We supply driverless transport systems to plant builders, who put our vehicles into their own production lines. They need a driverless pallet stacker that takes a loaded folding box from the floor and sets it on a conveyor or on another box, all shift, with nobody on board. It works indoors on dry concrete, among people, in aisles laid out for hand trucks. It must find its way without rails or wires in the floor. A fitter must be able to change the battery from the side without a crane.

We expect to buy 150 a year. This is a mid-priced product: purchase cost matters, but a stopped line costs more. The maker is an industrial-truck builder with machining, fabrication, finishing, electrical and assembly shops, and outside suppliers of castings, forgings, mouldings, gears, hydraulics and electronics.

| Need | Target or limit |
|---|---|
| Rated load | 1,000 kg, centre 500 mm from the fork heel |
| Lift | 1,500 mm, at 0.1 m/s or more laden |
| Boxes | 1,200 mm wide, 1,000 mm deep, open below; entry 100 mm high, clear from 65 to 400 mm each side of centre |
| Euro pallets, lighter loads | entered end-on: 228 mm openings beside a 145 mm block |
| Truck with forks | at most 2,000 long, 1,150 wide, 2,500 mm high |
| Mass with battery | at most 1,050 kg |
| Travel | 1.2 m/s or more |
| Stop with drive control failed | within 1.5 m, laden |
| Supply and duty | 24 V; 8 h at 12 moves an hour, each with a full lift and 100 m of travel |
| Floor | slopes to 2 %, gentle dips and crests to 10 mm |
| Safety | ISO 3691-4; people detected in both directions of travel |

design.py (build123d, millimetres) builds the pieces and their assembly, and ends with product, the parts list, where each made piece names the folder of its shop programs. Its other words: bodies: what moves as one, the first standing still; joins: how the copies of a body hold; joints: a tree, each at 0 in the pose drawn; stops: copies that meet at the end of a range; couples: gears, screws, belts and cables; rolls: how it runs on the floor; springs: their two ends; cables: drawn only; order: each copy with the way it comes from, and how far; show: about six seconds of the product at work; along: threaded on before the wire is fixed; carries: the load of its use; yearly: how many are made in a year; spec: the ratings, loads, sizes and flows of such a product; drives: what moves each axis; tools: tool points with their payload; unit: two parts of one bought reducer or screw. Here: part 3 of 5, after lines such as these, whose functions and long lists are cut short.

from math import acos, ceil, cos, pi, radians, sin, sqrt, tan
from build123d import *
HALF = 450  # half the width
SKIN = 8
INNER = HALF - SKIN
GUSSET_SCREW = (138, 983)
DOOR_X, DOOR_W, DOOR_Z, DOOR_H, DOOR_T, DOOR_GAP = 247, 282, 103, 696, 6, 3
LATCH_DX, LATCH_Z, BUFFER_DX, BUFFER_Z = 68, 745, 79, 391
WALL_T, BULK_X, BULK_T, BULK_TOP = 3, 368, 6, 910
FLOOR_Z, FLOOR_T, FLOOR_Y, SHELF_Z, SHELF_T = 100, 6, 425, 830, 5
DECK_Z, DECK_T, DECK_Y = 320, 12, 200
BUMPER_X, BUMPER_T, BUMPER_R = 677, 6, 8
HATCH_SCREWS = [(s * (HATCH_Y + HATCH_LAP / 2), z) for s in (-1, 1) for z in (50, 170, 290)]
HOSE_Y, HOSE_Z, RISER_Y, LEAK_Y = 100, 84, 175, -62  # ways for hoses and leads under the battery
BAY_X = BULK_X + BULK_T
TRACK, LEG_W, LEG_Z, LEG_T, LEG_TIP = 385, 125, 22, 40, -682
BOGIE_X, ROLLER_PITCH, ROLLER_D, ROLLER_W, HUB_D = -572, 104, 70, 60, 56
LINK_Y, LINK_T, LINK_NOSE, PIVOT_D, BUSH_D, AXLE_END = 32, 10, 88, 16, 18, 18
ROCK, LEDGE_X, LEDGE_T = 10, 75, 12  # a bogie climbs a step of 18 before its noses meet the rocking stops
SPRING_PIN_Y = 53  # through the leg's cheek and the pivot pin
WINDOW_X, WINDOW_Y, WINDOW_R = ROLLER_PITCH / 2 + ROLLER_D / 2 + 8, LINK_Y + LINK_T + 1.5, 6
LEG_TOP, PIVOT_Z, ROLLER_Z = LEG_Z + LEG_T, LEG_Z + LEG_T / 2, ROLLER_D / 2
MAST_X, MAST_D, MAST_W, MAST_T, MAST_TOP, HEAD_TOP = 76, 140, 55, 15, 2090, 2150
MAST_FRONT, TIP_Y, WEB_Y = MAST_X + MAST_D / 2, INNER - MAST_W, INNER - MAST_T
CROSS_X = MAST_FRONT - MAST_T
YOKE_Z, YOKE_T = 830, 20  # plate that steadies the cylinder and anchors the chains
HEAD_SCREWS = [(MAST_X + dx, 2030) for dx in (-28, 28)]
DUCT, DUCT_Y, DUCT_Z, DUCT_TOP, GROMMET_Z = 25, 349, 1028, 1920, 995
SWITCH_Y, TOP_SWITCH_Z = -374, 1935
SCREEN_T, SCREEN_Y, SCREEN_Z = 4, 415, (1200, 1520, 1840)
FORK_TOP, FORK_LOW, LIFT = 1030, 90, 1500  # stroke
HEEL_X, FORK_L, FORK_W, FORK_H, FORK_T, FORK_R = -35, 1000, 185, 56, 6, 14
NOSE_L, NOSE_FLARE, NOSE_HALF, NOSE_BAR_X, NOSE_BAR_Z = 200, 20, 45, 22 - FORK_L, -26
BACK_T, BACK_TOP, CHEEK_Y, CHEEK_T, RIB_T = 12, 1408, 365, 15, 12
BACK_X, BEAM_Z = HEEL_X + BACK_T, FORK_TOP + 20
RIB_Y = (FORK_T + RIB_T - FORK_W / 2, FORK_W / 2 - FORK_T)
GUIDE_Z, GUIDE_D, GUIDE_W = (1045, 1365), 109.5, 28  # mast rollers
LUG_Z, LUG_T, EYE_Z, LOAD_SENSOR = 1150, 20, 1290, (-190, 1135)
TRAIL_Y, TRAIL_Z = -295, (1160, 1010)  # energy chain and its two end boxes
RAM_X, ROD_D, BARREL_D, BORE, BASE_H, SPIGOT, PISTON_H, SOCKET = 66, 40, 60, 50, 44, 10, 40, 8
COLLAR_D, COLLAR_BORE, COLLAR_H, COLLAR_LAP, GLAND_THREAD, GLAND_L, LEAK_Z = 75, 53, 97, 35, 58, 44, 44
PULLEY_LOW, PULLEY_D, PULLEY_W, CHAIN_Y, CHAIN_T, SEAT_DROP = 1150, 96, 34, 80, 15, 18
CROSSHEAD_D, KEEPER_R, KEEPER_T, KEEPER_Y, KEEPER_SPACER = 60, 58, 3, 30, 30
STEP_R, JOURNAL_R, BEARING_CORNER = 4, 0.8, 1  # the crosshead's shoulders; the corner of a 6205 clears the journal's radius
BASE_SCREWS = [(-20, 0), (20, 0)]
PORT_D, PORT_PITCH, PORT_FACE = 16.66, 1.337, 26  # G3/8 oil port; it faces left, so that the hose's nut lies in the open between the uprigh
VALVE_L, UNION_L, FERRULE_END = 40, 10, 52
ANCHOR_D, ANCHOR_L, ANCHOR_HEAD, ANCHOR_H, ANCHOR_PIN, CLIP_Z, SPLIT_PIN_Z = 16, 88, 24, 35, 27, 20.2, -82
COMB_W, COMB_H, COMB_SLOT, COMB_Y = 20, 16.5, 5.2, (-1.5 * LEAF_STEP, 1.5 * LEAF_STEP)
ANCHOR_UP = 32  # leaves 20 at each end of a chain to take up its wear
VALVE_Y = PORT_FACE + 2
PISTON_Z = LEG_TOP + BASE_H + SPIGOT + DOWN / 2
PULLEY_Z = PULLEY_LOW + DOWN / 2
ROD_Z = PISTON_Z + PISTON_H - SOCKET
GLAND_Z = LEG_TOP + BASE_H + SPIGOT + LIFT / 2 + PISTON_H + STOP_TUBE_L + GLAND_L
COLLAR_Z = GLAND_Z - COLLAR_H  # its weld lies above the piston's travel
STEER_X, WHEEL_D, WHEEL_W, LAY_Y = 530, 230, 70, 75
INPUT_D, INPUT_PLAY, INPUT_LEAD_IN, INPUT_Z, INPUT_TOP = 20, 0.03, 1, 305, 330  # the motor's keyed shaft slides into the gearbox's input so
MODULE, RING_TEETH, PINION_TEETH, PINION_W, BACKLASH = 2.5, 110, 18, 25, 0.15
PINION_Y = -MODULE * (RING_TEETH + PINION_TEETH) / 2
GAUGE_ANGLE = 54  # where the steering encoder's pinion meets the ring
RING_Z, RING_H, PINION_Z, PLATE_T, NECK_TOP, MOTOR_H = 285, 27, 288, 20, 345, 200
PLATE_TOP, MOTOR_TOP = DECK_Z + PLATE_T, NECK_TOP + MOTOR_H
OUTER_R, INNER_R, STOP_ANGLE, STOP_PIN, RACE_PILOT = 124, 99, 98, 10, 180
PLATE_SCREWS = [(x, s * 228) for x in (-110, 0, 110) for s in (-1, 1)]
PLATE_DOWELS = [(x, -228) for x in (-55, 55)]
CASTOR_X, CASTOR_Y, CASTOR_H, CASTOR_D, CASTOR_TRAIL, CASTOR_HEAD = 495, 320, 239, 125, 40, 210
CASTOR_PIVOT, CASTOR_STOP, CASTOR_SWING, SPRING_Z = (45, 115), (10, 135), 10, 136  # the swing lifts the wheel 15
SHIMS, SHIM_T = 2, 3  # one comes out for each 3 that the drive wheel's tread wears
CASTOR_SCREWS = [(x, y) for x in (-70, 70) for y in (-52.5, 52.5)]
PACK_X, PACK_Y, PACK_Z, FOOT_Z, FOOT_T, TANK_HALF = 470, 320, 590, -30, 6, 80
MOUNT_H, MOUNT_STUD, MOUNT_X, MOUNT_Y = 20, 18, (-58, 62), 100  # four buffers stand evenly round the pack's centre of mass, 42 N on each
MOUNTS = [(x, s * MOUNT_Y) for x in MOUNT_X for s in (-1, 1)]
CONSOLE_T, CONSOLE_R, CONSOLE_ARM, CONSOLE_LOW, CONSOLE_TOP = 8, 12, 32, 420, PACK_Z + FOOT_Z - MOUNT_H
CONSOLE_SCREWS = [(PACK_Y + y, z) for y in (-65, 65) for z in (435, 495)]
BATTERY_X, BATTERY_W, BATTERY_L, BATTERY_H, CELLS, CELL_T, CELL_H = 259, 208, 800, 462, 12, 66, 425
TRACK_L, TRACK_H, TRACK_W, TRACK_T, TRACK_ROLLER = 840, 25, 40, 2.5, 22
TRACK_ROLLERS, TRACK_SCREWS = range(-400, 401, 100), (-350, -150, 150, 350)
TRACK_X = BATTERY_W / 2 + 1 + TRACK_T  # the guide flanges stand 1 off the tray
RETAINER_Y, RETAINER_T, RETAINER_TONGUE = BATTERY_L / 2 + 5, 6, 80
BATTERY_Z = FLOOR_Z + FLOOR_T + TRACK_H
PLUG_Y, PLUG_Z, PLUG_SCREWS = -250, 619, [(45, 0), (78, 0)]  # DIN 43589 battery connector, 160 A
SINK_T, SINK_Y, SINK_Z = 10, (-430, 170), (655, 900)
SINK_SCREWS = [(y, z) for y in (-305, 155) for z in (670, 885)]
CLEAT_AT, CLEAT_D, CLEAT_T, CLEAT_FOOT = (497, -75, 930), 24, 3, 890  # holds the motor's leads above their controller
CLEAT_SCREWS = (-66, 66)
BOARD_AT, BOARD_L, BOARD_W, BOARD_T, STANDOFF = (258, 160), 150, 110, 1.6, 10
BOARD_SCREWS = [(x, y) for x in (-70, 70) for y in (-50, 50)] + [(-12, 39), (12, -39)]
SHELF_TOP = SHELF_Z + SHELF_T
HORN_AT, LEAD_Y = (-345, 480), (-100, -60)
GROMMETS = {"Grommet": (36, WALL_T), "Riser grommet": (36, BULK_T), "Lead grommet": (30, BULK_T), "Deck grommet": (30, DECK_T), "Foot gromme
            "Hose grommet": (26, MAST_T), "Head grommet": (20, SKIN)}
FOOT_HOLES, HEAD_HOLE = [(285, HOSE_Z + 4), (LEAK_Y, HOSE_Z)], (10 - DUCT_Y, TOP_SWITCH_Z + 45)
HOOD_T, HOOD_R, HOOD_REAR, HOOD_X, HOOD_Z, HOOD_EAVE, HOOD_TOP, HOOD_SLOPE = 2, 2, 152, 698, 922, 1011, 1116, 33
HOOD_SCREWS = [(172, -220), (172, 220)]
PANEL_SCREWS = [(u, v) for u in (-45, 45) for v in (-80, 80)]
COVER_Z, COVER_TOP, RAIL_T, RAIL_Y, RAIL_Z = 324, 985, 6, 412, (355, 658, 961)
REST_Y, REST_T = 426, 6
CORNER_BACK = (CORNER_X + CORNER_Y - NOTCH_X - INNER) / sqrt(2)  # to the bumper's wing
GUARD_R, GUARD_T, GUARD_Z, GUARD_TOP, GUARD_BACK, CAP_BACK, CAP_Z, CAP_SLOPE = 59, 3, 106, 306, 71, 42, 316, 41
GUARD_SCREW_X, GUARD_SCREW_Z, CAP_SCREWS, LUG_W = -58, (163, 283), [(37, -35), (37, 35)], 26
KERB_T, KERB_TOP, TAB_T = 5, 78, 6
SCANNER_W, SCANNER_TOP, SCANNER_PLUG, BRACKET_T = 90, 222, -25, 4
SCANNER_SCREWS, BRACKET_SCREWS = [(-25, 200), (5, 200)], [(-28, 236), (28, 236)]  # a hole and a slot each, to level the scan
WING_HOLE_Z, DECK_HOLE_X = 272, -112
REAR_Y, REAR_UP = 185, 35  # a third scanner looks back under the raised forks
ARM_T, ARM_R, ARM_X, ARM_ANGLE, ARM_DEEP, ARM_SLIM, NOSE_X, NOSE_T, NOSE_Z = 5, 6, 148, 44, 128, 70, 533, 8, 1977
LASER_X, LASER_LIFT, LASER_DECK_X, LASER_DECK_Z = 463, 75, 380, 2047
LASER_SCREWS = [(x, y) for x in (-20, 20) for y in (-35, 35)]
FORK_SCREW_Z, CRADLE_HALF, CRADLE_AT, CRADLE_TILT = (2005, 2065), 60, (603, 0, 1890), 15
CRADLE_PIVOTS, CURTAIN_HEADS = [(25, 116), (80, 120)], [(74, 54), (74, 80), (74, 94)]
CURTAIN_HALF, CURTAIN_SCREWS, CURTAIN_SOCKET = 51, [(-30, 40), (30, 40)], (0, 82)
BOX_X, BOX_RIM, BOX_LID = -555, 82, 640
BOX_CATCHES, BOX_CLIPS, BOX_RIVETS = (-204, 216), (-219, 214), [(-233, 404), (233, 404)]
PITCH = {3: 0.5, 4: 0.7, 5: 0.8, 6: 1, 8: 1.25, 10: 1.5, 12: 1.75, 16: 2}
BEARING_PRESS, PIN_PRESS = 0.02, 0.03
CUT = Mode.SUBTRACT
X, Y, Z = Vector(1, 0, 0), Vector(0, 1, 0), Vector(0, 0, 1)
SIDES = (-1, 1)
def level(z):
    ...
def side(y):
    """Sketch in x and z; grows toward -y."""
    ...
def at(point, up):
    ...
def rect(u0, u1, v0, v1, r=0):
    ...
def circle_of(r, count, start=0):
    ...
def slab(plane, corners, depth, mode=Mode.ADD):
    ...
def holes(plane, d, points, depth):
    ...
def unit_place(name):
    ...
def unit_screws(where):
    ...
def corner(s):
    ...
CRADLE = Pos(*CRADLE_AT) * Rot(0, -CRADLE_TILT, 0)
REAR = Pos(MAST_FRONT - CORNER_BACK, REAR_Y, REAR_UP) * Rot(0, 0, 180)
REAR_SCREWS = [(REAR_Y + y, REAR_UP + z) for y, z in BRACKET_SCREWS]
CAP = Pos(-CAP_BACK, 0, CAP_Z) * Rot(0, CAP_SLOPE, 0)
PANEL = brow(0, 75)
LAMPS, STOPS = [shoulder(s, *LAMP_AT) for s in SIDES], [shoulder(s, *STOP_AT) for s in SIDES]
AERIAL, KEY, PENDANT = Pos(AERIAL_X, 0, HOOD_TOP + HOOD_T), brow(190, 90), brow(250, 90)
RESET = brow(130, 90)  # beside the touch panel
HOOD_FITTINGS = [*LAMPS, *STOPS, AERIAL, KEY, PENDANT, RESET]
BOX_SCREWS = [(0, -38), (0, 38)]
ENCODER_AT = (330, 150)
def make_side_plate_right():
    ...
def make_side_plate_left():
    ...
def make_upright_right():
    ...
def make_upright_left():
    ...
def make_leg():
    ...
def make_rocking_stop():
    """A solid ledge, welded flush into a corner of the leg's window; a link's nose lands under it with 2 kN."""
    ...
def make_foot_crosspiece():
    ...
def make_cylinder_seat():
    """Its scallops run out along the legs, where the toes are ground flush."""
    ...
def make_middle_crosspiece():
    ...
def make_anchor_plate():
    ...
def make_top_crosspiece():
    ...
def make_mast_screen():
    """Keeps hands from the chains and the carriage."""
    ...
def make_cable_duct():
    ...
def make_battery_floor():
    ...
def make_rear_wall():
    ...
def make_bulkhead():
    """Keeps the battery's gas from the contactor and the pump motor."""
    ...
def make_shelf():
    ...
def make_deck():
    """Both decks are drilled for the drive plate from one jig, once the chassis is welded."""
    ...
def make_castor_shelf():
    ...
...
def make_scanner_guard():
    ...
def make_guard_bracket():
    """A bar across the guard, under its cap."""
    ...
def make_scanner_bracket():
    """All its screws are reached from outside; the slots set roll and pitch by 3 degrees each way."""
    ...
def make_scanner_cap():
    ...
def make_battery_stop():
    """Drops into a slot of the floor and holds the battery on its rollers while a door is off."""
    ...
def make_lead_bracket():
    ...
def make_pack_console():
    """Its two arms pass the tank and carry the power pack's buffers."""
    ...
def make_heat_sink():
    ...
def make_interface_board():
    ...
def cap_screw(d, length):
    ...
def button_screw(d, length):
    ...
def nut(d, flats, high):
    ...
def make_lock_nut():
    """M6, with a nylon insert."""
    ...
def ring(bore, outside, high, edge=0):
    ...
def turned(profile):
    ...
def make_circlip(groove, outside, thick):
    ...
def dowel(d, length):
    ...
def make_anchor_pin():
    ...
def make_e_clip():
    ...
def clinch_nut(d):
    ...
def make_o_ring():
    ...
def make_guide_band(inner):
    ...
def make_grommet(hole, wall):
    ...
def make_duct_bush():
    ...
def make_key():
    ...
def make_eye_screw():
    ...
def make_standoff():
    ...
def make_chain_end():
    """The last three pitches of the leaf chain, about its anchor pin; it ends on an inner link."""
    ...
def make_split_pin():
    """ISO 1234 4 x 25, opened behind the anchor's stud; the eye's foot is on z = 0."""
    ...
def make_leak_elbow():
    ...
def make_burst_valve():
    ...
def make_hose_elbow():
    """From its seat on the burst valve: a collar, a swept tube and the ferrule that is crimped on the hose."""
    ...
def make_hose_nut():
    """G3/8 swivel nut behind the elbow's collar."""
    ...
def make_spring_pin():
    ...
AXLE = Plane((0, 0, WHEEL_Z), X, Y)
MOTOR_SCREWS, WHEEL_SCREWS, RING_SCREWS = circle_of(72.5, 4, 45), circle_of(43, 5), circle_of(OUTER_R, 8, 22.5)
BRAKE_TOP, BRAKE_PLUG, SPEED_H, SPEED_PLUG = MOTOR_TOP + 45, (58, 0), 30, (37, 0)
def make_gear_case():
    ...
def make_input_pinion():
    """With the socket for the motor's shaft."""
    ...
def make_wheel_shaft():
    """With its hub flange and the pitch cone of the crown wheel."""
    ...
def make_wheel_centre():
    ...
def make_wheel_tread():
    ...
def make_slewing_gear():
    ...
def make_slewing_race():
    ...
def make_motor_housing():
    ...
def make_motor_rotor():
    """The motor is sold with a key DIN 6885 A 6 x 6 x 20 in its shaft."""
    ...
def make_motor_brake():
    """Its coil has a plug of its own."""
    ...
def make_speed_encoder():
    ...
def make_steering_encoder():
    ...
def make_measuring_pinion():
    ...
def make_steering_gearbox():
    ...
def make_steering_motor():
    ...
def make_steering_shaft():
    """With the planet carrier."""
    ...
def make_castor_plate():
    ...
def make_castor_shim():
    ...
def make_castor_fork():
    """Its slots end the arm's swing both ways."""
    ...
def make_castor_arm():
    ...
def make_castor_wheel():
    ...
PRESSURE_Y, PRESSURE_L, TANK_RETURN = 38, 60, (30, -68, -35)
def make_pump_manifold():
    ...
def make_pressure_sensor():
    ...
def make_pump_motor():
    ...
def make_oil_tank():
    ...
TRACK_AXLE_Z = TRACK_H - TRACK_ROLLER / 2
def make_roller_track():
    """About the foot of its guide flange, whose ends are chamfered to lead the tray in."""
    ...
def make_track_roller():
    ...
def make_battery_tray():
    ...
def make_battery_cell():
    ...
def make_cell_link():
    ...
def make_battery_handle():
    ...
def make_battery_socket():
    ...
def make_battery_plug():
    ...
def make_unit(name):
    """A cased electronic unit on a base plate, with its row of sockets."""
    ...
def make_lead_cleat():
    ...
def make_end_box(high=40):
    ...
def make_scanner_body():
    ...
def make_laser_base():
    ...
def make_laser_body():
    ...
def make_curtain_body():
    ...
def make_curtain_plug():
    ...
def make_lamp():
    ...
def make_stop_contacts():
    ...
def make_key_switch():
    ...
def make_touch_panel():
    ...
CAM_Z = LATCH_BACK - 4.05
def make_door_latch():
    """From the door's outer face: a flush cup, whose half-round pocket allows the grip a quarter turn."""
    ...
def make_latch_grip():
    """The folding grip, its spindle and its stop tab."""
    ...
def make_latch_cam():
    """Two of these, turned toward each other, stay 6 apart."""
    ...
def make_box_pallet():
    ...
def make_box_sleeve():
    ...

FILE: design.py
def make_box_lid():
    with BuildPart() as lid:
        slab(level(BOX_LID), rect(-500, 500, -600, 600, 18), 36)
        slab(level(BOX_LID), rect(-488, 488, -590, 590, 14), 30, CUT)
        for x0, x1 in ((-284, -125), (128, 310)):  # stacking ribs
            for y in (600, -560):
                slab(side(y), [(x0, BOX_LID + 36), (x1, BOX_LID + 36), (x1 - 12, BOX_LID + 46), (x0 + 12, BOX_LID + 46)], 40)
    return lid.part


def make_box_clip():
    with BuildPart() as clip:
        slab(side(-582), rect(-24, 24, 117, 159, 2), 9)
    return clip.part


def make_box_catch():
    with BuildPart() as catch:
        slab(side(-590), rect(-55, 55, BOX_LID - 38, BOX_LID - 1, 3), 8)
        holes(side(-594), 22, [(0, BOX_LID - 18)], 4)
    return catch.part


# ================================================================ places
STEER, SERVO = Pos(STEER_X, 0, 0), Pos(STEER_X, PINION_Y, 0)
MESH = SERVO * Rot(0, 0, 90 + 180 / PINION_TEETH)
GAUGE = STEER * Pos(*GAUGE_AT, 0)
LEGS = [Pos(0, s * TRACK / 2, 0) for s in SIDES]
ROLLER_AT = [(BOGIE_X + t * ROLLER_PITCH / 2, s * TRACK / 2, ROLLER_Z) for s in SIDES for t in SIDES]
ROLLERS = [at(p, Y) for p in ROLLER_AT]
ROLLER_BEARINGS = [place * flip * Pos(0, 0, ROLLER_W / 2 - 14) for place in ROLLERS for flip in (Rot(180, 0, 0), Rot())]
FORKS = [Pos(HEEL_X, s * TRACK / 2, FORK_TOP) for s in SIDES]
GUIDE_AT = [((MAST_X, s * (CHEEK_Y + CHEEK_T), z), s) for s in SIDES for z in GUIDE_Z]
GUIDES = [at(p, s * Y) for p, s in GUIDE_AT]
PULLEYS = [at((RAM_X, s * CHAIN_Y, PULLEY_Z), s * Y) for s in SIDES]
PULLEY_BEARINGS = [place * Pos(0, 0, z) for place in PULLEYS for z in (-PULLEY_W / 2, PULLEY_W / 2 - 15)]
ANCHOR_AT = [(RAM_X + t * PULLEY_D / 2, s * CHAIN_Y, z) for t, z in ((1, YOKE_Z + YOKE_T), (-1, LUG_Z + LUG_T)) for s in SIDES]
ANCHORS = [Pos(p) for p in ANCHOR_AT]
ANCHOR_PINS = [place * Location(Plane((0, -COMB_W / 2, ANCHOR_UP + ANCHOR_PIN), X, Y)) for place in ANCHORS]
SPLIT_PINS = [place * Location(Plane((0, -ANCHOR_D / 2, ANCHOR_UP + SPLIT_PIN_Z), X, -Y)) for place in ANCHORS]
GLAND = Pos(RAM_X, 0, GLAND_Z)
ELBOW = Location(Plane((RAM_X, -COLLAR_D / 2 - 1, COLLAR_Z + LEAK_Z), -Z, -Y))
VALVE = Location(Plane((RAM_X, VALVE_Y, HOSE_Z), X, Y))
UNION = VALVE * Pos(0, 0, VALVE_L)
PIVOTS = [place * Location(Plane((BOGIE_X, 0, PIVOT_Z), X, Y)) for place in LEGS]
KEEPER_SEATS = [Pos(RAM_X, s * KEEPER_Y, PULLEY_Z + KEEPER_R) for s in SIDES]
SCREEN_SEATS = [at((MAST_FRONT + SCREEN_T, s * SCREEN_Y, z), X) for s in SIDES for z in SCREEN_Z]
CASTORS = [Pos(CASTOR_X, s * CASTOR_Y, 0) for s in SIDES]
PACK = Pos(PACK_X, PACK_Y, PACK_Z)
PRESSURE = PACK * at((58, PRESSURE_Y, 0), X)
BATTERY = Pos(BATTERY_X, 0, BATTERY_Z)
TRACKS = [Pos(BATTERY_X, 0, BATTERY_Z - TRACK_H) * Rot(0, 0, turn) * Pos(-TRACK_X, 0, 0) for turn in (0, 180)]
CLEAT = Pos(*CLEAT_AT)
CELL_Y = [(k - (CELLS - 1) / 2) * CELL_T for k in range(CELLS)]
DOORS = [Pos(DOOR_X, s * INNER, 0) * Rot(0, 0, 90 + 90 * s) for s in SIDES]
LATCHES = [door * Location(side(-DOOR_T)) * Pos(s * LATCH_DX, LATCH_Z) for door in DOORS for s in SIDES]
LATCH_HANDS = 2 * SIDES  # the two latches of a door open toward each other: the left one's cup is fitted a quarter turn round
BUFFERS = [door * Location(side(0)) * Pos(s * BUFFER_DX, BUFFER_Z) for door in DOORS for s in SIDES]
CORNERS = [corner(s) for s in SIDES]
SCANNERS = [*CORNERS, REAR]
LUG_Y = GUARD_R - GUARD_T - TAB_T / 2
LASER = Pos(LASER_X, 0, LASER_DECK_Z + ARM_T + LASER_LIFT)
BOARD = Pos(*BOARD_AT, SHELF_TOP + STANDOFF)

END_BOXES = [Location(Plane((BACK_X, TRAIL_Y, TRAIL_Z[0]), Y, X)), Location(Plane((MAST_FRONT, TRAIL_Y, TRAIL_Z[1]), -Y, -X))]
ENCODER = Location(Plane((CROSS_X, *ENCODER_AT), -Y, -X))
WALL_NUTS = [*[at((x, y, HOOD_TOP - WALL_T), -Z) for x, y in HOOD_SCREWS], *[at((MAST_FRONT + WALL_T, TRAIL_Y + y, TRAIL_Z[1] + z), X) for y, z in BOX_SCREWS],
             *[at((MAST_FRONT + WALL_T, y, z), X) for y, z in REAR_SCREWS]]
BOX = Pos(BOX_X, 0, FORK_TOP)
# M12 sensors: tip, the way the body points, and how far from the tip the lock nut sits
SWITCHES = [((STEER_X, OUTER_R, DECK_Z + 1), Z, PLATE_T - 1), ((117, SWITCH_Y, HOSE_Z), X, MAST_FRONT - 117), ((117, SWITCH_Y, TOP_SWITCH_Z), X, MAST_FRONT + SKIN - 117)]
EYES = [*[((HEEL_X + NOSE_BAR_X - 3, s * TRACK / 2, FORK_TOP + NOSE_BAR_Z), X, FORK_T + 3) for s in SIDES], ((HEEL_X + 1, *LOAD_SENSOR), X, BACK_T - 1)]
SENSOR_L = 52
FLIP = Rot(180, 0, 0)

if __name__ == "__main__":
    here = Location()
    leg, duct, deck, castor_shelf, rail = make_leg(), make_cable_duct(), make_deck(), make_castor_shelf(), make_cover_rail()
    kerb, sole, head_plate, link, bogie_pin, axle = make_scanner_kerb(), make_scanner_sole(), make_head_plate(), make_bogie_link(), make_bogie_pin(), make_roller_axle()
    hub, tyre, fork, rib, nose, cheek, lug = make_roller_hub(), make_roller_tyre(), make_fork(), make_fork_rib(), make_fork_nose(), make_cheek(), make_chain_lug()
    stub, side_guide, pulley, anchor, split_pin = make_roller_stub(), make_side_guide(), make_chain_pulley(), make_chain_anchor(), make_split_pin()
    track, track_roller, battery_stop, hood_rest = make_roller_track(), make_track_roller(), make_battery_stop(), make_hood_rest()
    guard_lug, scanner_bracket, castor_shim, rocking_stop = make_guard_lug(), make_scanner_bracket(), make_castor_shim(), make_rocking_stop()
    door, hook, liner, guard, bracket, cap = make_battery_door(), make_door_hook(), make_door_liner(), make_scanner_guard(), make_guard_bracket(), make_scanner_cap()
    m3x6, m4x8, m5x10, m5x12, m5x16, m5x30, m5x90 = (cap_screw(*size) for size in ((3, 6), (4, 8), (5, 10), (5, 12), (5, 16), (5, 30), (5, 90)))
    m6x12, m6x16, m6x20, m6x45 = (cap_screw(*size) for size in ((6, 12), (6, 16), (6, 20), (6, 45)))
    m8x16, m8x30, m8x35, m8x40, m10x25, m10x30 = (cap_screw(*size) for size in ((8, 16), (8, 30), (8, 35), (8, 40), (10, 25), (10, 30)))
    b5x8, b5x10, b5x12, b6x8, b6x12, b6x16 = (button_screw(*size) for size in ((5, 8), (5, 10), (5, 12), (6, 8), (6, 12), (6, 16)))
    inner_6204, outer_6204, outer_6205 = ring(20, 28.6, 14, 0.3), ring(29.2, 47, 14, 0.3), ring(34.2, 52, 15, 0.3)
    inner_6205 = turned([(12.5, 0, BEARING_CORNER), (16.8, 0), (16.8, 15), (12.5, 15, BEARING_CORNER)])
    shim, spring_pin, plate_dowel, stop_pin, chain_pin = ring(20, 28, 2), make_spring_pin(), dowel(STOP_PIN, 30), dowel(STOP_PIN, 24), make_anchor_pin()
    guide_inner = turned([(22.5, 0, 1), (31, 0), (31, 10), (34, 14), (31, 18), (31, GUIDE_W), (22.5, GUIDE_W)])
    guide_outer = turned([(31.1, 0), (GUIDE_D / 2, 0, 3), (GUIDE_D / 2, GUIDE_W, 3), (31.1, GUIDE_W), (31.1, 18), (34.1, 14), (31.1, 10)])
    u_cup = turned([(19.6, 0), (21.2, 0), (22.5, 3), (23.8, 0), (25.4, 0), (25, 3), (25, 7), (20, 7), (20, 3)])
    wiper = turned([(20.6, 0), (24, 0), (24, 4), (22.2, 4), (20.4, 7), (19.8, 7), (20.6, 3)])
    clip_45, clip_25, chain_end, full_nut, thin_nut = make_circlip(42.5, 52, 1.75), make_circlip(23.9, 30, 1.2), make_chain_end(), nut(16, 24, 14.8), nut(16, 24, 8)
    wheel_bearing, lay_bearing, motor_bearing = ring(30.1, 62, 17), ring(20.1, 47, 15), ring(20.1, 47, 14)
    castor_plate, castor_fork, castor_arm, castor_wheel = make_castor_plate(), make_castor_fork(), make_castor_arm(), make_castor_wheel()
    castor_spring = ring(30, 42, CASTOR_HEAD - SPRING_Z)  # wire 6, 5.5 working turns, 89 free: 770 N as fitted, 1,550 N at the stop
    mount, mount_nut = turned(shaft_profile([(12.5, MOUNT_H / 2), (3, MOUNT_H / 2), (3, MOUNT_H / 2 + MOUNT_STUD), (0, MOUNT_H / 2 + MOUNT_STUD)])), make_lock_nut()
    buffer = turned([(0, -12), (3, -12), (3, 0), (11, 0), (9, -40, 3), (0, -40)])
    cell, cell_link, handle = make_battery_cell(), make_cell_link(), make_battery_handle()
    latch, grip, latch_nut, cam, standoff, end_box = make_door_latch(), make_latch_grip(), ring(57, 65, 5), make_latch_cam(), make_standoff(), make_end_box()
    bogie_shim, bogie_bush = ring(PIVOT_D + 0.1, 22, 1.2), ring(PIVOT_D, BUSH_D + PIN_PRESS, LINK_T, 0.3)
    grommet, riser_grommet, lead_grommet, deck_grommet, foot_grommet, hose_grommet, head_grommet = (make_grommet(*size) for size in GROMMETS.values())
    duct_bush, washer, guide_shim, gusset, e_clip, wall_nut, cradle_nut = make_duct_bush(), ring(5.3, 10, 1), ring(20.1, 28, 1), make_heel_gusset(), make_e_clip(), clinch_nut(5), clinch_nut(6)
    sensor, sensor_nut = turned([(0, 0), (6, 0), (6, 45), (4.5, 45), (4.5, SENSOR_L), (0, SENSOR_L)]), nut(12, 18, 6)
    scanner_body, scanner_window = make_scanner_body(), turned([(0, 80), (34, 80), (34, 85), (41, 118), (0, 118)])
    spacer, lamp, contacts, panel_nut, catch = ring(5.3, 12, LASER_LIFT), make_lamp(), make_stop_contacts(), nut(22, 27, 6), make_box_catch()
    keeper_spacer, box_clip = ring(6.4, 12, KEEPER_SPACER), make_box_clip()
    stop_collar = turned([(0, -14), (11, -14), (11, 0), (19, 0), (19, 4), (14, 14), (0, 14)])
    stop_head = turned([(0, 14), (9, 14), (9, 21), (20, 21), (20, 34, 6), (0, 39)])
    reset_collar, case_screw = turned([(0, -14), (11, -14), (11, 0), (14.5, 0), (14.5, 11, 1), (11.3, 11), (11.3, 4), (0, 4)]), turned([(0, 0), (3.5, 0), (3.5, 2, 1.2), (0, 2)])
    knob = turned([(0, -12), (3, -12), (3, 0), (7, 0), (7, 6), (11, 6), (11, 17, 3), (0, 17)])

    assembly = Compound(children=[
        # chassis and mast
        here * make_side_plate_right(),  # Right side plate-1
        here * make_side_plate_left(),  # Left side plate-1
        Pos(MAST_X, -INNER, 0) * make_upright_right(),  # Right upright-1
        Pos(MAST_X, INNER, 0) * Rot(0, 0, 180) * make_upright_left(),  # Left upright-1
        *[place * leg for place in LEGS],  # Leg
        *[place * Pos(BOGIE_X, 0, LEG_TOP - LEDGE_T / 2) * Rot(0, 0, turn) * flip * rocking_stop for place in LEGS for turn in (0, 180) for flip in (here, FLIP)],  # Rocking stop
        here * make_foot_crosspiece(),  # Foot crosspiece-1
        here * make_cylinder_seat(),  # Cylinder seat-1
        here * make_middle_crosspiece(),  # Middle crosspiece-1
        here * make_anchor_plate(),  # Anchor plate-1
        here * make_top_crosspiece(),  # Top crosspiece-1
        *[Pos(MAST_FRONT - DUCT / 2, s * DUCT_Y, DUCT_Z) * duct for s in SIDES],  # Cable duct
        here * make_battery_floor(),  # Battery floor-1
        here * make_rear_wall(),  # Rear wall-1
        here * make_bulkhead(),  # Bulkhead-1
        here * make_shelf(),  # Shelf-1
        *[Pos(0, 0, DECK_Z - DECK_T / 2) * flip * deck for flip in (FLIP, here)],  # Deck
        *[Pos(0, 0, CASTOR_H + SHIMS * SHIM_T + DECK_T / 2) * flip * castor_shelf for flip in (FLIP, here)],  # Castor shelf
        here * make_bumper(),  # Bumper-1
        here * make_wheel_hatch(),  # Wheel hatch-1
        *[at((BUMPER_X + 2 * BUMPER_T, y, z), X) * b6x12 for y, z in HATCH_SCREWS],  # Hatch screw
        *[Pos(0, 0, RAIL_Z[1]) * flip * rail for flip in (FLIP, here)],  # Cover rail
        *[place * kerb for place in CORNERS],  # Scanner kerb
        *[place * sole for place in CORNERS],  # Scanner sole
        *[place * Pos(0, s * LUG_Y, z) * guard_lug for place in CORNERS for s in SIDES for z in GUARD_SCREW_Z],  # Guard lug
        *[at((GUSSET_SCREW[0], s * HALF, GUSSET_SCREW[1]), s * Y) * b6x16 for s in SIDES],  # Gusset screw
        *[at((MAST_FRONT, y, GROMMET_Z), X) * grommet for y in (-DUCT_Y, DUCT_Y, REAR_Y)],  # Grommet
        *[at((BULK_X, s * RISER_Y, HOSE_Z), X) * riser_grommet for s in SIDES],  # Riser grommet
        *[place * lead_grommet for place in [at((BULK_X, y, PLUG_Z), X) for y in LEAD_Y] + [c * at((-CORNER_BACK - BUMPER_T, 0, WING_HOLE_Z), X) for c in CORNERS]],  # Lead grommet
        *[place * Pos(DECK_HOLE_X, 0, DECK_Z - DECK_T) * deck_grommet for place in CORNERS],  # Deck grommet
        *[at((CROSS_X, y, z), X) * foot_grommet for y, z in FOOT_HOLES],  # Foot grommet
        at((MAST_FRONT, HOSE_Y, HOSE_Z), -X) * hose_grommet,  # Hose grommet-1
        at((MAST_FRONT, *HEAD_HOLE), X) * head_grommet,  # Head grommet-1
        *[place * wall_nut for place in WALL_NUTS],  # Wall nut
        *[at((MAST_FRONT - DUCT / 2, s * DUCT_Y, z), way) * duct_bush for z, way in ((DUCT_Z, -Z), (DUCT_TOP, Z)) for s in SIDES],  # Duct bush
        here * make_mast_screen(),  # Mast screen-1
        *[place * washer for place in SCREEN_SEATS],  # Screen washer
        *[place * Pos(0, 0, 1) * b5x12 for place in SCREEN_SEATS],  # Screen screw
        # mast head and overhead bracket
        *[Pos(0, y, 0) * head_plate for y in (MAST_T - WEB_Y, WEB_Y)],  # Head plate
        Pos(60, 0, (MAST_TOP + HEAD_TOP) / 2) * make_head_beam(),  # Head beam-1
        *[at((x, s * (WEB_Y - MAST_T), z), -s * Y) * m10x25 for s in SIDES for x, z in HEAD_SCREWS],  # Head screw
        here * make_arm_right(),  # Right arm-1
        here * make_arm_left(),  # Left arm-1
        here * make_nose_plate(),  # Nose plate-1
        here * make_laser_deck(),  # Laser deck-1
        *[LASER * Pos(x, y, -LASER_LIFT) * spacer for x, y in LASER_SCREWS],  # Laser spacer
        *[LASER * Pos(x, y, -LASER_LIFT - ARM_T) * FLIP * m5x90 for x, y in LASER_SCREWS],  # Laser screw
        LASER * make_laser_base(),  # Laser base-1
        LASER * make_laser_body(),  # Laser body-1
        LASER * turned([(0, 56), (31, 56), (30, 103, 3), (0, 103)]),  # Laser window-1
        here * make_sensor_fork(),  # Sensor fork-1
        *[at((NOSE_X + NOSE_T + 4, s * 30, z), X) * m6x12 for s in SIDES for z in FORK_SCREW_Z],  # Fork screw
        CRADLE * make_sensor_cradle(),  # Sensor cradle-1
        *[CRADLE * at((a, s * (CRADLE_HALF - 3), b), -s * Y) * cradle_nut for s in SIDES for a, b in CRADLE_PIVOTS],  # Cradle nut
        *[CRADLE * at((a, s * (CRADLE_HALF + 4), b), s * Y) * b6x12 for s in SIDES for a, b in CRADLE_PIVOTS],  # Cradle screw
        CRADLE * make_curtain_body(),  # Obstacle sensor-1
        CRADLE * at((100, 0, 65), X) * turned([(0, 0), (46, 0), (46, 6), (42, 6), (35, 44, 6), (0, 44)]),  # Obstacle window-1
        CRADLE * make_curtain_plug(),  # Obstacle plug-1
        *[CRADLE * at((a, -CURTAIN_HALF, b), -Y) * case_screw for a, b in CURTAIN_HEADS],  # Obstacle case screw
        *[CRADLE * at((0, y, b), -X) * m5x10 for y, b in CURTAIN_SCREWS],  # Obstacle screw
        # bogies
        *[place * Pos(BOGIE_X, y, PIVOT_Z) * link for place in LEGS for y in (-LINK_Y, LINK_Y + LINK_T)],  # Bogie link
        *[place * at((BOGIE_X, s * WINDOW_Y, PIVOT_Z), -s * Y) * bogie_shim for place in LEGS for s in SIDES],  # Bogie shim
        *[place * Pos(0, 0, y) * bogie_bush for place in PIVOTS for y in (-LINK_Y - LINK_T, LINK_Y)],  # Bogie bush
        *[place * bogie_pin for place in PIVOTS],  # Bogie pin
        *[place * Pos(BOGIE_X, SPRING_PIN_Y, LEG_TOP) * spring_pin for place in LEGS],  # Spring pin
        *[place * axle for place in ROLLERS],  # Roller axle
        *[place * hub for place in ROLLERS],  # Roller hub
        *[place * tyre for place in ROLLERS],  # Roller tyre
        *[place * inner_6204 for place in ROLLER_BEARINGS],  # Roller bearing inner
        *[place * outer_6204 for place in ROLLER_BEARINGS],  # Roller bearing outer
        *[place * Pos(0, 0, 14) * shim for place in ROLLER_BEARINGS],  # Roller shim
        # carriage
        here * make_carriage_plate(),  # Carriage plate-1
        *[Pos(0, y, 0) * cheek for y in (-CHEEK_Y, CHEEK_Y + CHEEK_T)],  # Cheek
        Pos(BACK_X + 20, 0, BEAM_Z) * make_heel_beam(),  # Heel beam-1
        *[place * Pos(0, y, 0) * gusset for place in LEGS for y in RIB_Y],  # Heel gusset
        *[Pos(0, s * CHAIN_Y, 0) * lug for s in SIDES],  # Chain lug
        *[place * fork for place in FORKS],  # Fork
        *[place * Pos(0, y, 0) * rib for place in FORKS for y in RIB_Y],  # Fork rib
        *[place * nose for place in FORKS],  # Fork nose
        *[place * stub for place in GUIDES],  # Roller stub
        *[place * Pos(0, 0, 10) * guide_inner for place in GUIDES],  # Mast roller inner
        *[place * Pos(0, 0, 10) * guide_outer for place in GUIDES],  # Mast roller
        *[place * Pos(0, 0, 10 + GUIDE_W) * clip_45 for place in GUIDES],  # Stub circlip
        *[place * Pos(0, 0, 43) * guide_shim for place in GUIDES],  # Guide shim
        *[place * side_guide for place in GUIDES],  # Side guide
        at((MAST_X + 10, CHEEK_Y, EYE_Z), -Y) * make_eye_screw(),  # Wire eye-1
        # cylinder and chain gear
        Pos(RAM_X, 0, LEG_TOP) * make_cylinder_base(),  # Cylinder base-1
        Pos(RAM_X, 0, LEG_TOP + BASE_H) * make_cylinder_barrel(),  # Cylinder barrel-1
        Pos(RAM_X, 0, COLLAR_Z) * make_cylinder_collar(),  # Cylinder collar-1
        GLAND * make_gland(),  # Gland-1
        GLAND * Pos(0, 0, O_RING_Z) * make_o_ring(),  # Gland O-ring-1
        GLAND * Pos(0, 0, GLAND_GROOVES[0][1]) * make_guide_band(ROD_D / 2 + 0.03),  # Guide band-1
        GLAND * Pos(0, 0, GLAND_GROOVES[1][1] + 0.5) * u_cup,  # Rod seal-1
        GLAND * Pos(0, 0, GLAND_GROOVES[2][1]) * wiper,  # Wiper-1
        *[at((RAM_X + x, y, LEG_TOP - 25), -Z) * m8x40 for x, y in BASE_SCREWS],  # Base screw
        at((RAM_X, PORT_FACE, HOSE_Z), Y) * ring(17.28, 23.8, VALVE_Y - PORT_FACE),  # Port seal-1
        VALVE * make_burst_valve(),  # Burst valve-1
        UNION * make_hose_elbow(),  # Hose elbow-1
        UNION * make_hose_nut(),  # Hose nut-1
        ELBOW * make_leak_elbow(),  # Leak elbow-1
        Pos(RAM_X, 0, ROD_Z) * make_ram_rod(),  # Ram rod-1
        Pos(RAM_X, 0, PISTON_Z) * make_piston(),  # Piston-1
        Pos(RAM_X, 0, PISTON_Z + PISTON_H) * make_stop_tube(),  # Stop tube-1
        Pos(RAM_X, 0, PISTON_Z + PISTON_SEAL_Z + 0.5) * u_cup,  # Piston seal-1
        Pos(RAM_X, 0, PISTON_Z + PISTON_BAND_Z) * make_guide_band(BORE / 2 - BAND_T),  # Piston band-1
        Pos(RAM_X, 0, PISTON_Z + 13) * ring(12.2, 18, 1.5),  # Sealing ring-1
        at((RAM_X, 0, PISTON_Z + 13), -Z) * cap_screw(12, 40),  # Piston screw-1
        Pos(RAM_X, 0, PULLEY_Z) * make_crosshead(),  # Crosshead-1
        Pos(RAM_X, 0, PULLEY_Z + 12) * cap_screw(12, 50),  # Crosshead screw-1
        Pos(RAM_X, 0, PULLEY_Z) * make_chain_keeper(),  # Chain keeper-1
        *[place * Pos(0, 0, -KEEPER_SPACER) * keeper_spacer for place in KEEPER_SEATS],  # Keeper spacer
        *[place * Pos(0, 0, KEEPER_T) * m6x45 for place in KEEPER_SEATS],  # Keeper screw
        *[place * pulley for place in PULLEYS],  # Chain pulley
        *[place * inner_6205 for place in PULLEY_BEARINGS],  # Pulley bearing inner
        *[place * outer_6205 for place in PULLEY_BEARINGS],  # Pulley bearing outer
        *[place * Pos(0, 0, PULLEY_W / 2) * clip_25 for place in PULLEYS],  # Pulley circlip
        *[place * Pos(0, 0, ANCHOR_UP) * anchor for place in ANCHORS],  # Chain anchor
        *[place * thin_nut for place in ANCHORS],  # Anchor lock nut
        *[place * Pos(0, 0, -LUG_T) * FLIP * full_nut for place in ANCHORS],  # Anchor nut
        *[place * Pos(0, 0, -LUG_T - 14.8) * FLIP * thin_nut for place in ANCHORS],  # Anchor jam nut
        *[place * split_pin for place in SPLIT_PINS],  # Anchor split pin
        *[place * Pos(0, 0, ANCHOR_UP + ANCHOR_PIN) * chain_end for place in ANCHORS],  # Chain end
        *[place * chain_pin for place in ANCHOR_PINS],  # Anchor pin
        *[place * Pos(0, 0, CLIP_Z) * e_clip for place in ANCHOR_PINS],  # Anchor clip
        # drive module
        STEER * make_drive_plate(),  # Drive plate-1
        *[STEER * Pos(x, y, PLATE_TOP) * m10x30 for x, y in PLATE_SCREWS],  # Plate screw
        *[STEER * Pos(x, y, PLATE_TOP - 30) * plate_dowel for x, y in PLATE_DOWELS],  # Plate dowel
        STEER * make_slewing_race(),  # Slewing race-1
        STEER * make_slewing_gear(),  # Slewing gear-1
        *[STEER * Pos(x, y, PLATE_TOP) * m8x35 for x, y in circle_of(INNER_R, 8, 22.5)],  # Race screw
        *[STEER * Pos(x, y, RING_Z + 18) * m8x30 for x, y in RING_SCREWS],  # Ring screw
        *[STEER * Pos(x, y, z) * stop_pin for (x, y), z in (*[(p, DECK_Z - 7) for p in STOP_PINS], ((0, OUTER_R), DECK_Z - 25))],  # Steering stop
        STEER * make_gear_case(),  # Gear case-1
        STEER * make_wheel_shaft(),  # Wheel shaft-1
        *[STEER * Location(AXLE.offset(y)) * wheel_bearing for y in (50, 99)],  # Wheel bearing
        STEER * Location(AXLE.offset(42.5)) * ring(40, 62, 7),  # Wheel seal-1
        STEER * Pos(0, LAY_Y, 0) * turned([(0, 163), (8, 163), (11, 181), (11, 191.9), (10, 191.9), (10, 246), (59.8, 246), (59.8, 264), (0, 264)]),  # Lay shaft-1
        *[STEER * Pos(0, LAY_Y, z) * lay_bearing for z in (192, 228)],  # Lay bearing
        STEER * make_input_pinion(),  # Input pinion-1
        STEER * Pos(0, 0, 280) * ring(25.1, 52, 15),  # Input bearing-1
        STEER * make_wheel_centre(),  # Wheel centre-1
        STEER * make_wheel_tread(),  # Wheel tread-1
        *[STEER * Location(AXLE) * Pos(x, y, -4) * FLIP * m10x25 for x, y in WHEEL_SCREWS],  # Wheel screw
        STEER * make_motor_housing(),  # Motor housing-1
        STEER * Pos(0, 0, 385) * ring(71, 114, 135),  # Motor stator-1
        STEER * make_motor_rotor(),  # Motor rotor-1
        STEER * Pos(0, 0, INPUT_Z) * make_key(),  # Motor key-1
        *[STEER * Pos(0, 0, z) * motor_bearing for z in (NECK_TOP + 7, MOTOR_TOP - 14)],  # Motor bearing
        STEER * make_motor_brake(),  # Motor brake-1
        STEER * make_speed_encoder(),  # Speed encoder-1
        STEER * Pos(0, 0, BRAKE_TOP + SPEED_H) * turned([(10.5, 0), (29, 0), (29, 32, 3), (7, 32), (7, 40), (0, 40), (0, 22), (10.5, 22)]),  # Motor encoder-1
        *[STEER * Pos(x, y, NECK_TOP + 15) * m8x30 for x, y in MOTOR_SCREWS],  # Motor screw
        SERVO * make_steering_gearbox(),  # Steering gearbox-1
        SERVO * make_steering_motor(),  # Steering motor-1
        MESH * make_steering_shaft(),  # Steering shaft-1
        MESH * Pos(0, 0, PINION_Z) * make_key(),  # Pinion key-1
        MESH * Pos(0, 0, PINION_Z) * make_steering_pinion(),  # Steering pinion-1
        MESH * Pos(0, 0, PINION_Z - 2) * ring(8.4, 24, 2),  # Pinion washer-1
        MESH * Pos(0, 0, PINION_Z - 2) * FLIP * m8x16,  # Pinion screw-1
        *[STEER * Pos(x, y, PLATE_TOP + 10) * m6x20 for x, y in SERVO_SCREWS],  # Servo screw
        GAUGE * make_steering_encoder(),  # Steering encoder-1
        GAUGE * Rot(0, 0, GAUGE_ANGLE + 180 + 180 / PINION_TEETH) * make_measuring_pinion(),  # Measuring pinion-1
        *[GAUGE * Pos(x, y, PLATE_TOP + 6) * m5x16 for x, y in GAUGE_SCREWS],  # Encoder screw
        *[place * castor_plate for place in CASTORS],  # Castor plate
        *[place * castor_fork for place in CASTORS],  # Castor fork
        *[place * castor_arm for place in CASTORS],  # Castor arm
        *[place * Pos(-CASTOR_TRAIL, 0, SPRING_Z) * castor_spring for place in CASTORS],  # Castor spring
        *[place * at((-CASTOR_TRAIL, 0, CASTOR_D / 2), Y) * castor_wheel for place in CASTORS],  # Castor wheel
        *[place * Pos(0, 0, CASTOR_H + k * SHIM_T) * castor_shim for place in CASTORS for k in range(SHIMS)],  # Castor shim
        *[place * Pos(x, y, CASTOR_H - 6) * FLIP * m10x25 for place in CASTORS for x, y in CASTOR_SCREWS],  # Castor screw
        # power pack
        PACK * make_pump_manifold(),  # Pump manifold-1

        PACK * make_pump_motor(),  # Pump motor-1
        PACK * make_oil_tank(),  # Oil tank-1
        PRESSURE * make_pressure_sensor(),  # Pressure sensor-1
        here * make_pack_console(),  # Pack console-1
        *[at((BAY_X + CONSOLE_T, y, z), X) * m6x16 for y, z in CONSOLE_SCREWS],  # Console screw
        *[PACK * Pos(x, y, FOOT_Z - MOUNT_H / 2) * mount for x, y in MOUNTS],  # Rubber mount
        *[PACK * Pos(x, y, FOOT_Z - MOUNT_H - CONSOLE_T) * FLIP * mount_nut for x, y in MOUNTS],  # Mount nut
        *[PACK * Pos(x, y, FOOT_Z + FOOT_T) * mount_nut for x, y in MOUNTS],  # Pack nut
        # battery and doors
        *[place * track for place in TRACKS],  # Roller track
        *[place * at((TRACK_W / 2, y, TRACK_AXLE_Z), X) * track_roller for place in TRACKS for y in TRACK_ROLLERS],  # Track roller
        *[place * Pos(TRACK_W / 2, y, TRACK_T) * b6x8 for place in TRACKS for y in TRACK_SCREWS],  # Track screw
        *[Pos(BATTERY_X, s * RETAINER_Y, FLOOR_Z + FLOOR_T) * battery_stop for s in SIDES],  # Battery stop
        BATTERY * make_battery_tray(),  # Battery tray-1
        *[BATTERY * Pos(0, y, 4) * cell for y in CELL_Y],  # Battery cell
        *[BATTERY * Pos(60 if k % 2 == 0 else -60, y + CELL_T / 2, CELL_H + 6) * cell_link for k, y in enumerate(CELL_Y[:-1])],  # Cell link
        *[BATTERY * Rot(0, 0, turn) * Pos(-6, -BATTERY_L / 2, 345) * handle for turn in (0, 180)],  # Battery handle
        Pos(MAST_FRONT + WALL_T, PLUG_Y, PLUG_Z) * make_battery_socket(),  # Battery socket-1
        Pos(MAST_FRONT + WALL_T, PLUG_Y, PLUG_Z) * make_battery_plug(),  # Battery plug-1
        *[at((MAST_FRONT, PLUG_Y + y, PLUG_Z), -X) * m6x12 for y, _ in PLUG_SCREWS],  # Plug screw
        *[place * door for place in DOORS],  # Battery door
        *[place * hook for place in DOORS],  # Door hook
        *[place * liner for place in DOORS],  # Door liner
        *[place * Pos(0, 0, -2) * buffer for place in BUFFERS],  # Door buffer
        *[place * Pos(0, 0, DOOR_T) * b6x16 for place in BUFFERS],  # Buffer screw
        *[place * Rot(0, 0, 45 * (hand - 1)) * latch for place, hand in zip(LATCHES, LATCH_HANDS)],  # Door latch
        *[place * grip for place in LATCHES],  # Latch grip
        *[place * Pos(0, 0, -DOOR_T - 5) * latch_nut for place in LATCHES],  # Latch nut
        *[place * cam for place in LATCHES],  # Latch cam
        *[place * Pos(0, 0, CAM_Z) * FLIP * b5x10 for place in LATCHES],  # Cam screw
        # electrics
        here * make_heat_sink(),  # Heat sink-1
        *[at((BAY_X + SINK_T, y, z), X) * m6x16 for y, z in SINK_SCREWS],  # Sink screw
        here * make_lead_bracket(),  # Lead bracket-1
        *[at((BAY_X + SINK_T + CLEAT_T, CLEAT_AT[1] + y, CLEAT_FOOT), X) * m5x12 for y in CLEAT_SCREWS],  # Lead bracket screw
        CLEAT * make_lead_cleat(),  # Lead cleat-1
        *[CLEAT * at((CLEAT_D / 2, y, 0), X) * m5x30 for y in CLEAT_SCREWS],  # Cleat screw
        unit_place("Main fuse") * make_unit("Main fuse"),  # Main fuse-1
        unit_place("Line contactor") * make_unit("Line contactor"),  # Line contactor-1
        unit_place("Steering controller") * make_unit("Steering controller"),  # Steering controller-1
        unit_place("Traction controller") * make_unit("Traction controller"),  # Traction controller-1
        unit_place("Pump controller") * make_unit("Pump controller"),  # Pump controller-1
        unit_place("Safety controller") * make_unit("Safety controller"),  # Safety controller-1
        unit_place("Vehicle computer") * make_unit("Vehicle computer"),  # Vehicle computer-1
        unit_place("Radio") * make_unit("Radio"),  # Radio-1
        unit_place("Converter") * make_unit("Converter"),  # Converter-1
        *[place * m5x12 for place in unit_screws("sink")],  # Controller screw
        *[place * m5x10 for place in unit_screws("shelf")],  # Shelf screw
        BOARD * make_interface_board(),  # Interface board-1
        *[BOARD * Pos(x, y, -STANDOFF) * standoff for x, y in BOARD_SCREWS],  # Board standoff
        *[BOARD * Pos(x, y, BOARD_T) * m3x6 for x, y in BOARD_SCREWS],  # Board screw
        at((BAY_X, *HORN_AT), X) * turned([(0, -8), (3, -8), (3, 0), (18, 0), (18, 14), (45, 18), (45, 30, 5), (20, 36), (0, 36)]),  # Horn-1
        *[place * end_box for place in END_BOXES],  # End box
        ENCODER * make_end_box(60),  # Height encoder-1
        *[place * Pos(x, y, 3) * m5x10 for place in (*END_BOXES, ENCODER) for x, y in BOX_SCREWS],  # Box screw
        *[at(tip, way) * sensor for tip, way, _ in SWITCHES],  # Proximity switch
        *[at(tip, way) * sensor for tip, way, _ in EYES],  # Light sensor
        *[at(tip, way) * Pos(0, 0, seat) * sensor_nut for tip, way, seat in SWITCHES + EYES],  # Sensor nut
        # safety scanners
        *[place * scanner_bracket for place in SCANNERS],  # Scanner bracket
        *[place * at((BRACKET_T - CORNER_BACK, y, z), X) * b5x10 for place in SCANNERS for y, z in BRACKET_SCREWS],  # Bracket screw
        *[place * scanner_body for place in SCANNERS],  # Safety scanner
        *[place * scanner_window for place in SCANNERS],  # Scanner window
        *[place * at((x, s * (SCANNER_W / 2 + BRACKET_T), z), s * Y) * b5x10 for place in SCANNERS for s in SIDES for x, z in SCANNER_SCREWS],  # Scanner screw
        *[place * guard for place in CORNERS],  # Scanner guard
        *[place * CAP * bracket for place in CORNERS],  # Guard bracket
        *[place * at((GUARD_SCREW_X, s * GUARD_R, z), s * Y) * b5x8 for place in CORNERS for s in SIDES for z in GUARD_SCREW_Z],  # Guard screw
        *[place * CAP * cap for place in CORNERS],  # Scanner cap
        *[place * CAP * Pos(x, y, 2) * b5x8 for place in CORNERS for x, y in CAP_SCREWS],  # Cap screw
        # covers and what they carry
        here * make_front_cover(),  # Front cover-1
        *[at((HOOD_X, s * RAIL_Y, z), X) * b6x8 for s in SIDES for z in RAIL_Z[:2]],  # Cover screw
        here * make_hood(),  # Hood-1
        *[Pos(0, s * REST_Y, 0) * hood_rest for s in SIDES],  # Hood rest
        *[Pos(x, y, HOOD_TOP + HOOD_T) * b5x10 for x, y in HOOD_SCREWS],  # Hood screw
        *[at((HOOD_X + HOOD_T, s * RAIL_Y, RAIL_Z[2]), X) * knob for s in SIDES],  # Hood knob
        *[place * lamp for place in LAMPS],  # Amber lamp
        *[place * stop_collar for place in STOPS],  # Stop collar
        *[place * stop_head for place in STOPS],  # Stop button
        *[place * contacts for place in STOPS],  # Stop contacts
        AERIAL * turned([(0, -14), (11, -14), (11, 0), (16, 0), (14, 45, 4), (0, 45)]),  # Aerial-1
        KEY * make_key_switch(),  # Key switch-1
        PENDANT * turned([(0, -25), (11, -25), (11, 0), (15, 0), (15, 4), (13, 4), (13, 18, 2), (0, 18)]),  # Pendant socket-1
        RESET * reset_collar,  # Reset collar-1
        RESET * turned([(0, 4), (11.2, 4), (11.2, 11, 1), (0, 11)]),  # Reset button-1
        RESET * contacts,  # Reset contacts-1
        *[place * Pos(0, 0, -HOOD_T - 6) * panel_nut for place in HOOD_FITTINGS],  # Panel nut
        PANEL * make_touch_panel(),  # Touch panel-1
        *[PANEL * Pos(u, v, -HOOD_T) * FLIP * m4x8 for u, v in PANEL_SCREWS],  # Panel screw
        # the load
        BOX * make_box_pallet(),  # Box pallet-1
        BOX * make_box_sleeve(),  # Box sleeve-1
        BOX * make_box_lid(),  # Box lid-1
        *[BOX * Pos(x, 0, 0) * catch for x in BOX_CATCHES],  # Box catch
        *[BOX * Pos(x, 0, 0) * box_clip for x in BOX_CLIPS],  # Box clip
    ])


# ================================================================ product
def xyz(v):
    return [round(c, 2) for c in Vector(v)]


def spot(place, x=0, y=0, z=0):
    return (place * Pos(x, y, z)).position


def way_of(place, x=0, y=0, z=1):
    return [round(c, 5) for c in spot(place, x, y, z) - place.position]


def copies(name, last, first=1):
    return [f"{name}-{k}" for k in range(first, last + 1)]


def one(*names):
    return [f"{name}-1" for name in names]


def nth(k, *names):
    return [f"{name}-{k}" for name in names]


def made(name, material, finish, **more):
    return {name: {"folder": name.lower().replace(" ", "_"), "material": material, "finish": finish, **more}}


def bought(what, finish, grams, material="steel", **more):
    return {"bought": what, "finish": finish, "grams": grams, "material": material, **more}


def thread(d, plane, points, start, end, male=False, pitch=None):
    return [{"male": male, "d": d, "pitch": pitch or PITCH[d], "from": xyz(plane.from_local_coords((*p, start))), "to": xyz(plane.from_local_coords((*p, end)))} for p in points]


def axial(d, start, end, male=False, pitch=None):
    return thread(d, Plane.XY, [(0, 0)], start, end, male, pitch)


GREY, WHITE, BLACK, ZINC = "#3c3d43 paint", "#f0f0f0 paint", "black plastic", "zinc steel"
S235, S355, C45 = "mild steel S235", "structural steel S355", "steel C45"
GEARBOX = "bevel-helical gearbox 24:1 for a 230 mm drive wheel, oil bath"
MOTOR = "traction motor 24 V 1.57 kW, 5 N m at 3000 rpm, with 8 N m spring brake on its own plug, encoder and two-channel safety encoder (PL d)"
SERVO_UNIT = "steering servo motor 24 V 400 W with absolute encoder and planetary gearbox 35:1"
SLEWING = "ball slewing ring 172 x 280, external teeth module 2.5 x 110, centring spigot 180, sealed"
GAUGE_UNIT = "multi-turn safety encoder (PL d) 24 V 2 W with measuring pinion module 2.5 x 18"
CASTOR = "sprung swivel castor, polyurethane wheel 125 x 50, preload 770 N, 15 mm stroke to a stop, plate 175 x 140, 400 kg"
LOAD_ROLLER = "load roller 70 x 60, cast polyurethane bonded to a steel core, seats for two 6204, 500 kg"
ROLLER_TRACK = "battery roller track 840 x 40 x 25 with guide flange, nine steel rollers on needle bearings, 100 kg each"
POWER_PACK = "hydraulic pump unit 24 V 2.2 kW with check valve, relief valve set to 13.5 MPa, pressure-compensated proportional lowering valve 0 to 7 L/min and 4 L tank, upright on four feet"
TRACTION_BATTERY = "lead-acid traction battery 24 V 240 Ah, 12 cells 3 PzS in a steel tray"
NAVIGATOR, CURTAIN, SCANNER = "navigation laser scanner 360 deg, 24 V 10 W", "obstacle laser scanner 24 V 4 W", "safety laser scanner 270 deg, 24 V 6 W"
STOP, LATCH, LOAD = "stop button, red mushroom on a yellow collar, latching, two forced-opening contacts", "flush quarter-turn cam latch 70 mm with detents, either hand, stainless", "folding pallet box 1200 x 1000 x 758"
HOSE_END = "swept 90 degree hose fitting DN8 with G3/8 swivel nut, 22 across flats, crimped on SAE 100R7 hose"
RESET_BUTTON = "industrial push button 22 mm, momentary, flush, blue, 1 NO"
STEM = axial(22, 0, -14, True, 1.5)
M12_BARREL = axial(12, 0, 45, True, 1)

pieces = {}
for name in ("Right side plate", "Left side plate", "Right upright", "Left upright", "Leg", "Foot crosspiece", "Cylinder seat", "Middle crosspiece", "Anchor plate", "Top crosspiece", "Head plate", "Head beam",
             "Deck", "Castor shelf", "Drive plate", "Carriage plate", "Cheek", "Heel beam", "Heel gusset", "Chain lug", "Fork", "Fork rib", "Fork nose", "Cylinder base", "Cylinder barrel"):
    pieces |= made(name, S355, GREY)
for name in ("Cable duct", "Battery floor", "Rear wall", "Bulkhead", "Shelf", "Bumper", "Cover rail", "Scanner kerb", "Scanner sole", "Right arm", "Left arm", "Nose plate", "Laser deck",
             "Sensor fork", "Wheel hatch", "Battery door", "Door hook", "Scanner guard", "Guard bracket", "Guard lug", "Scanner bracket"):
    pieces |= made(name, S235, GREY)
pieces |= {
    **made("Hood", "steel DC01", WHITE), **made("Front cover", "steel DC01", WHITE), **made("Door liner", "steel DC01", ZINC), **made("Sensor cradle", S235, ZINC),
    **made("Scanner cap", "stainless steel 304", "stainless steel"), **made("Heat sink", "aluminium 6061-T6", "aluminium"), **made("Mast screen", "PC", "clear"),
    **made("Hood rest", S235, WHITE), **made("Castor shim", S235, ZINC), **made("Battery stop", S235, ZINC), **made("Lead bracket", S235, ZINC), **made("Chain keeper", S235, ZINC),
    **made("Bogie link", S355, ZINC), **made("Bogie pin", "alloy steel 42CrMo4", "blackened steel"), **made("Roller axle", "alloy steel 42CrMo4", "steel"),
    **made("Stop tube", S235, "steel"), **made("Roller stub", S355, "steel"), **made("Side guide", "acetal (POM)", "white plastic"),
    **made("Cylinder collar", S355, GREY, threads=axial(GLAND_THREAD, COLLAR_H, COLLAR_H - 25, pitch=2)), **made("Gland", C45, ZINC, threads=axial(GLAND_THREAD, -24, -4, True, 2)),
    **made("Ram rod", "hardened shaft steel", "chrome"), **made("Piston", "cast iron", "cast iron"), **made("Crosshead", "alloy steel 42CrMo4", "blackened steel"),
    **made("Chain pulley", C45, "blackened steel"), **made("Chain anchor", "alloy steel 42CrMo4", "blackened steel"), **made("Steering pinion", "alloy steel 42CrMo4", "steel"),
    **made("Interface board", "FR4", "green"), **made("Pack console", S235, ZINC), **made("Rocking stop", S355, GREY),
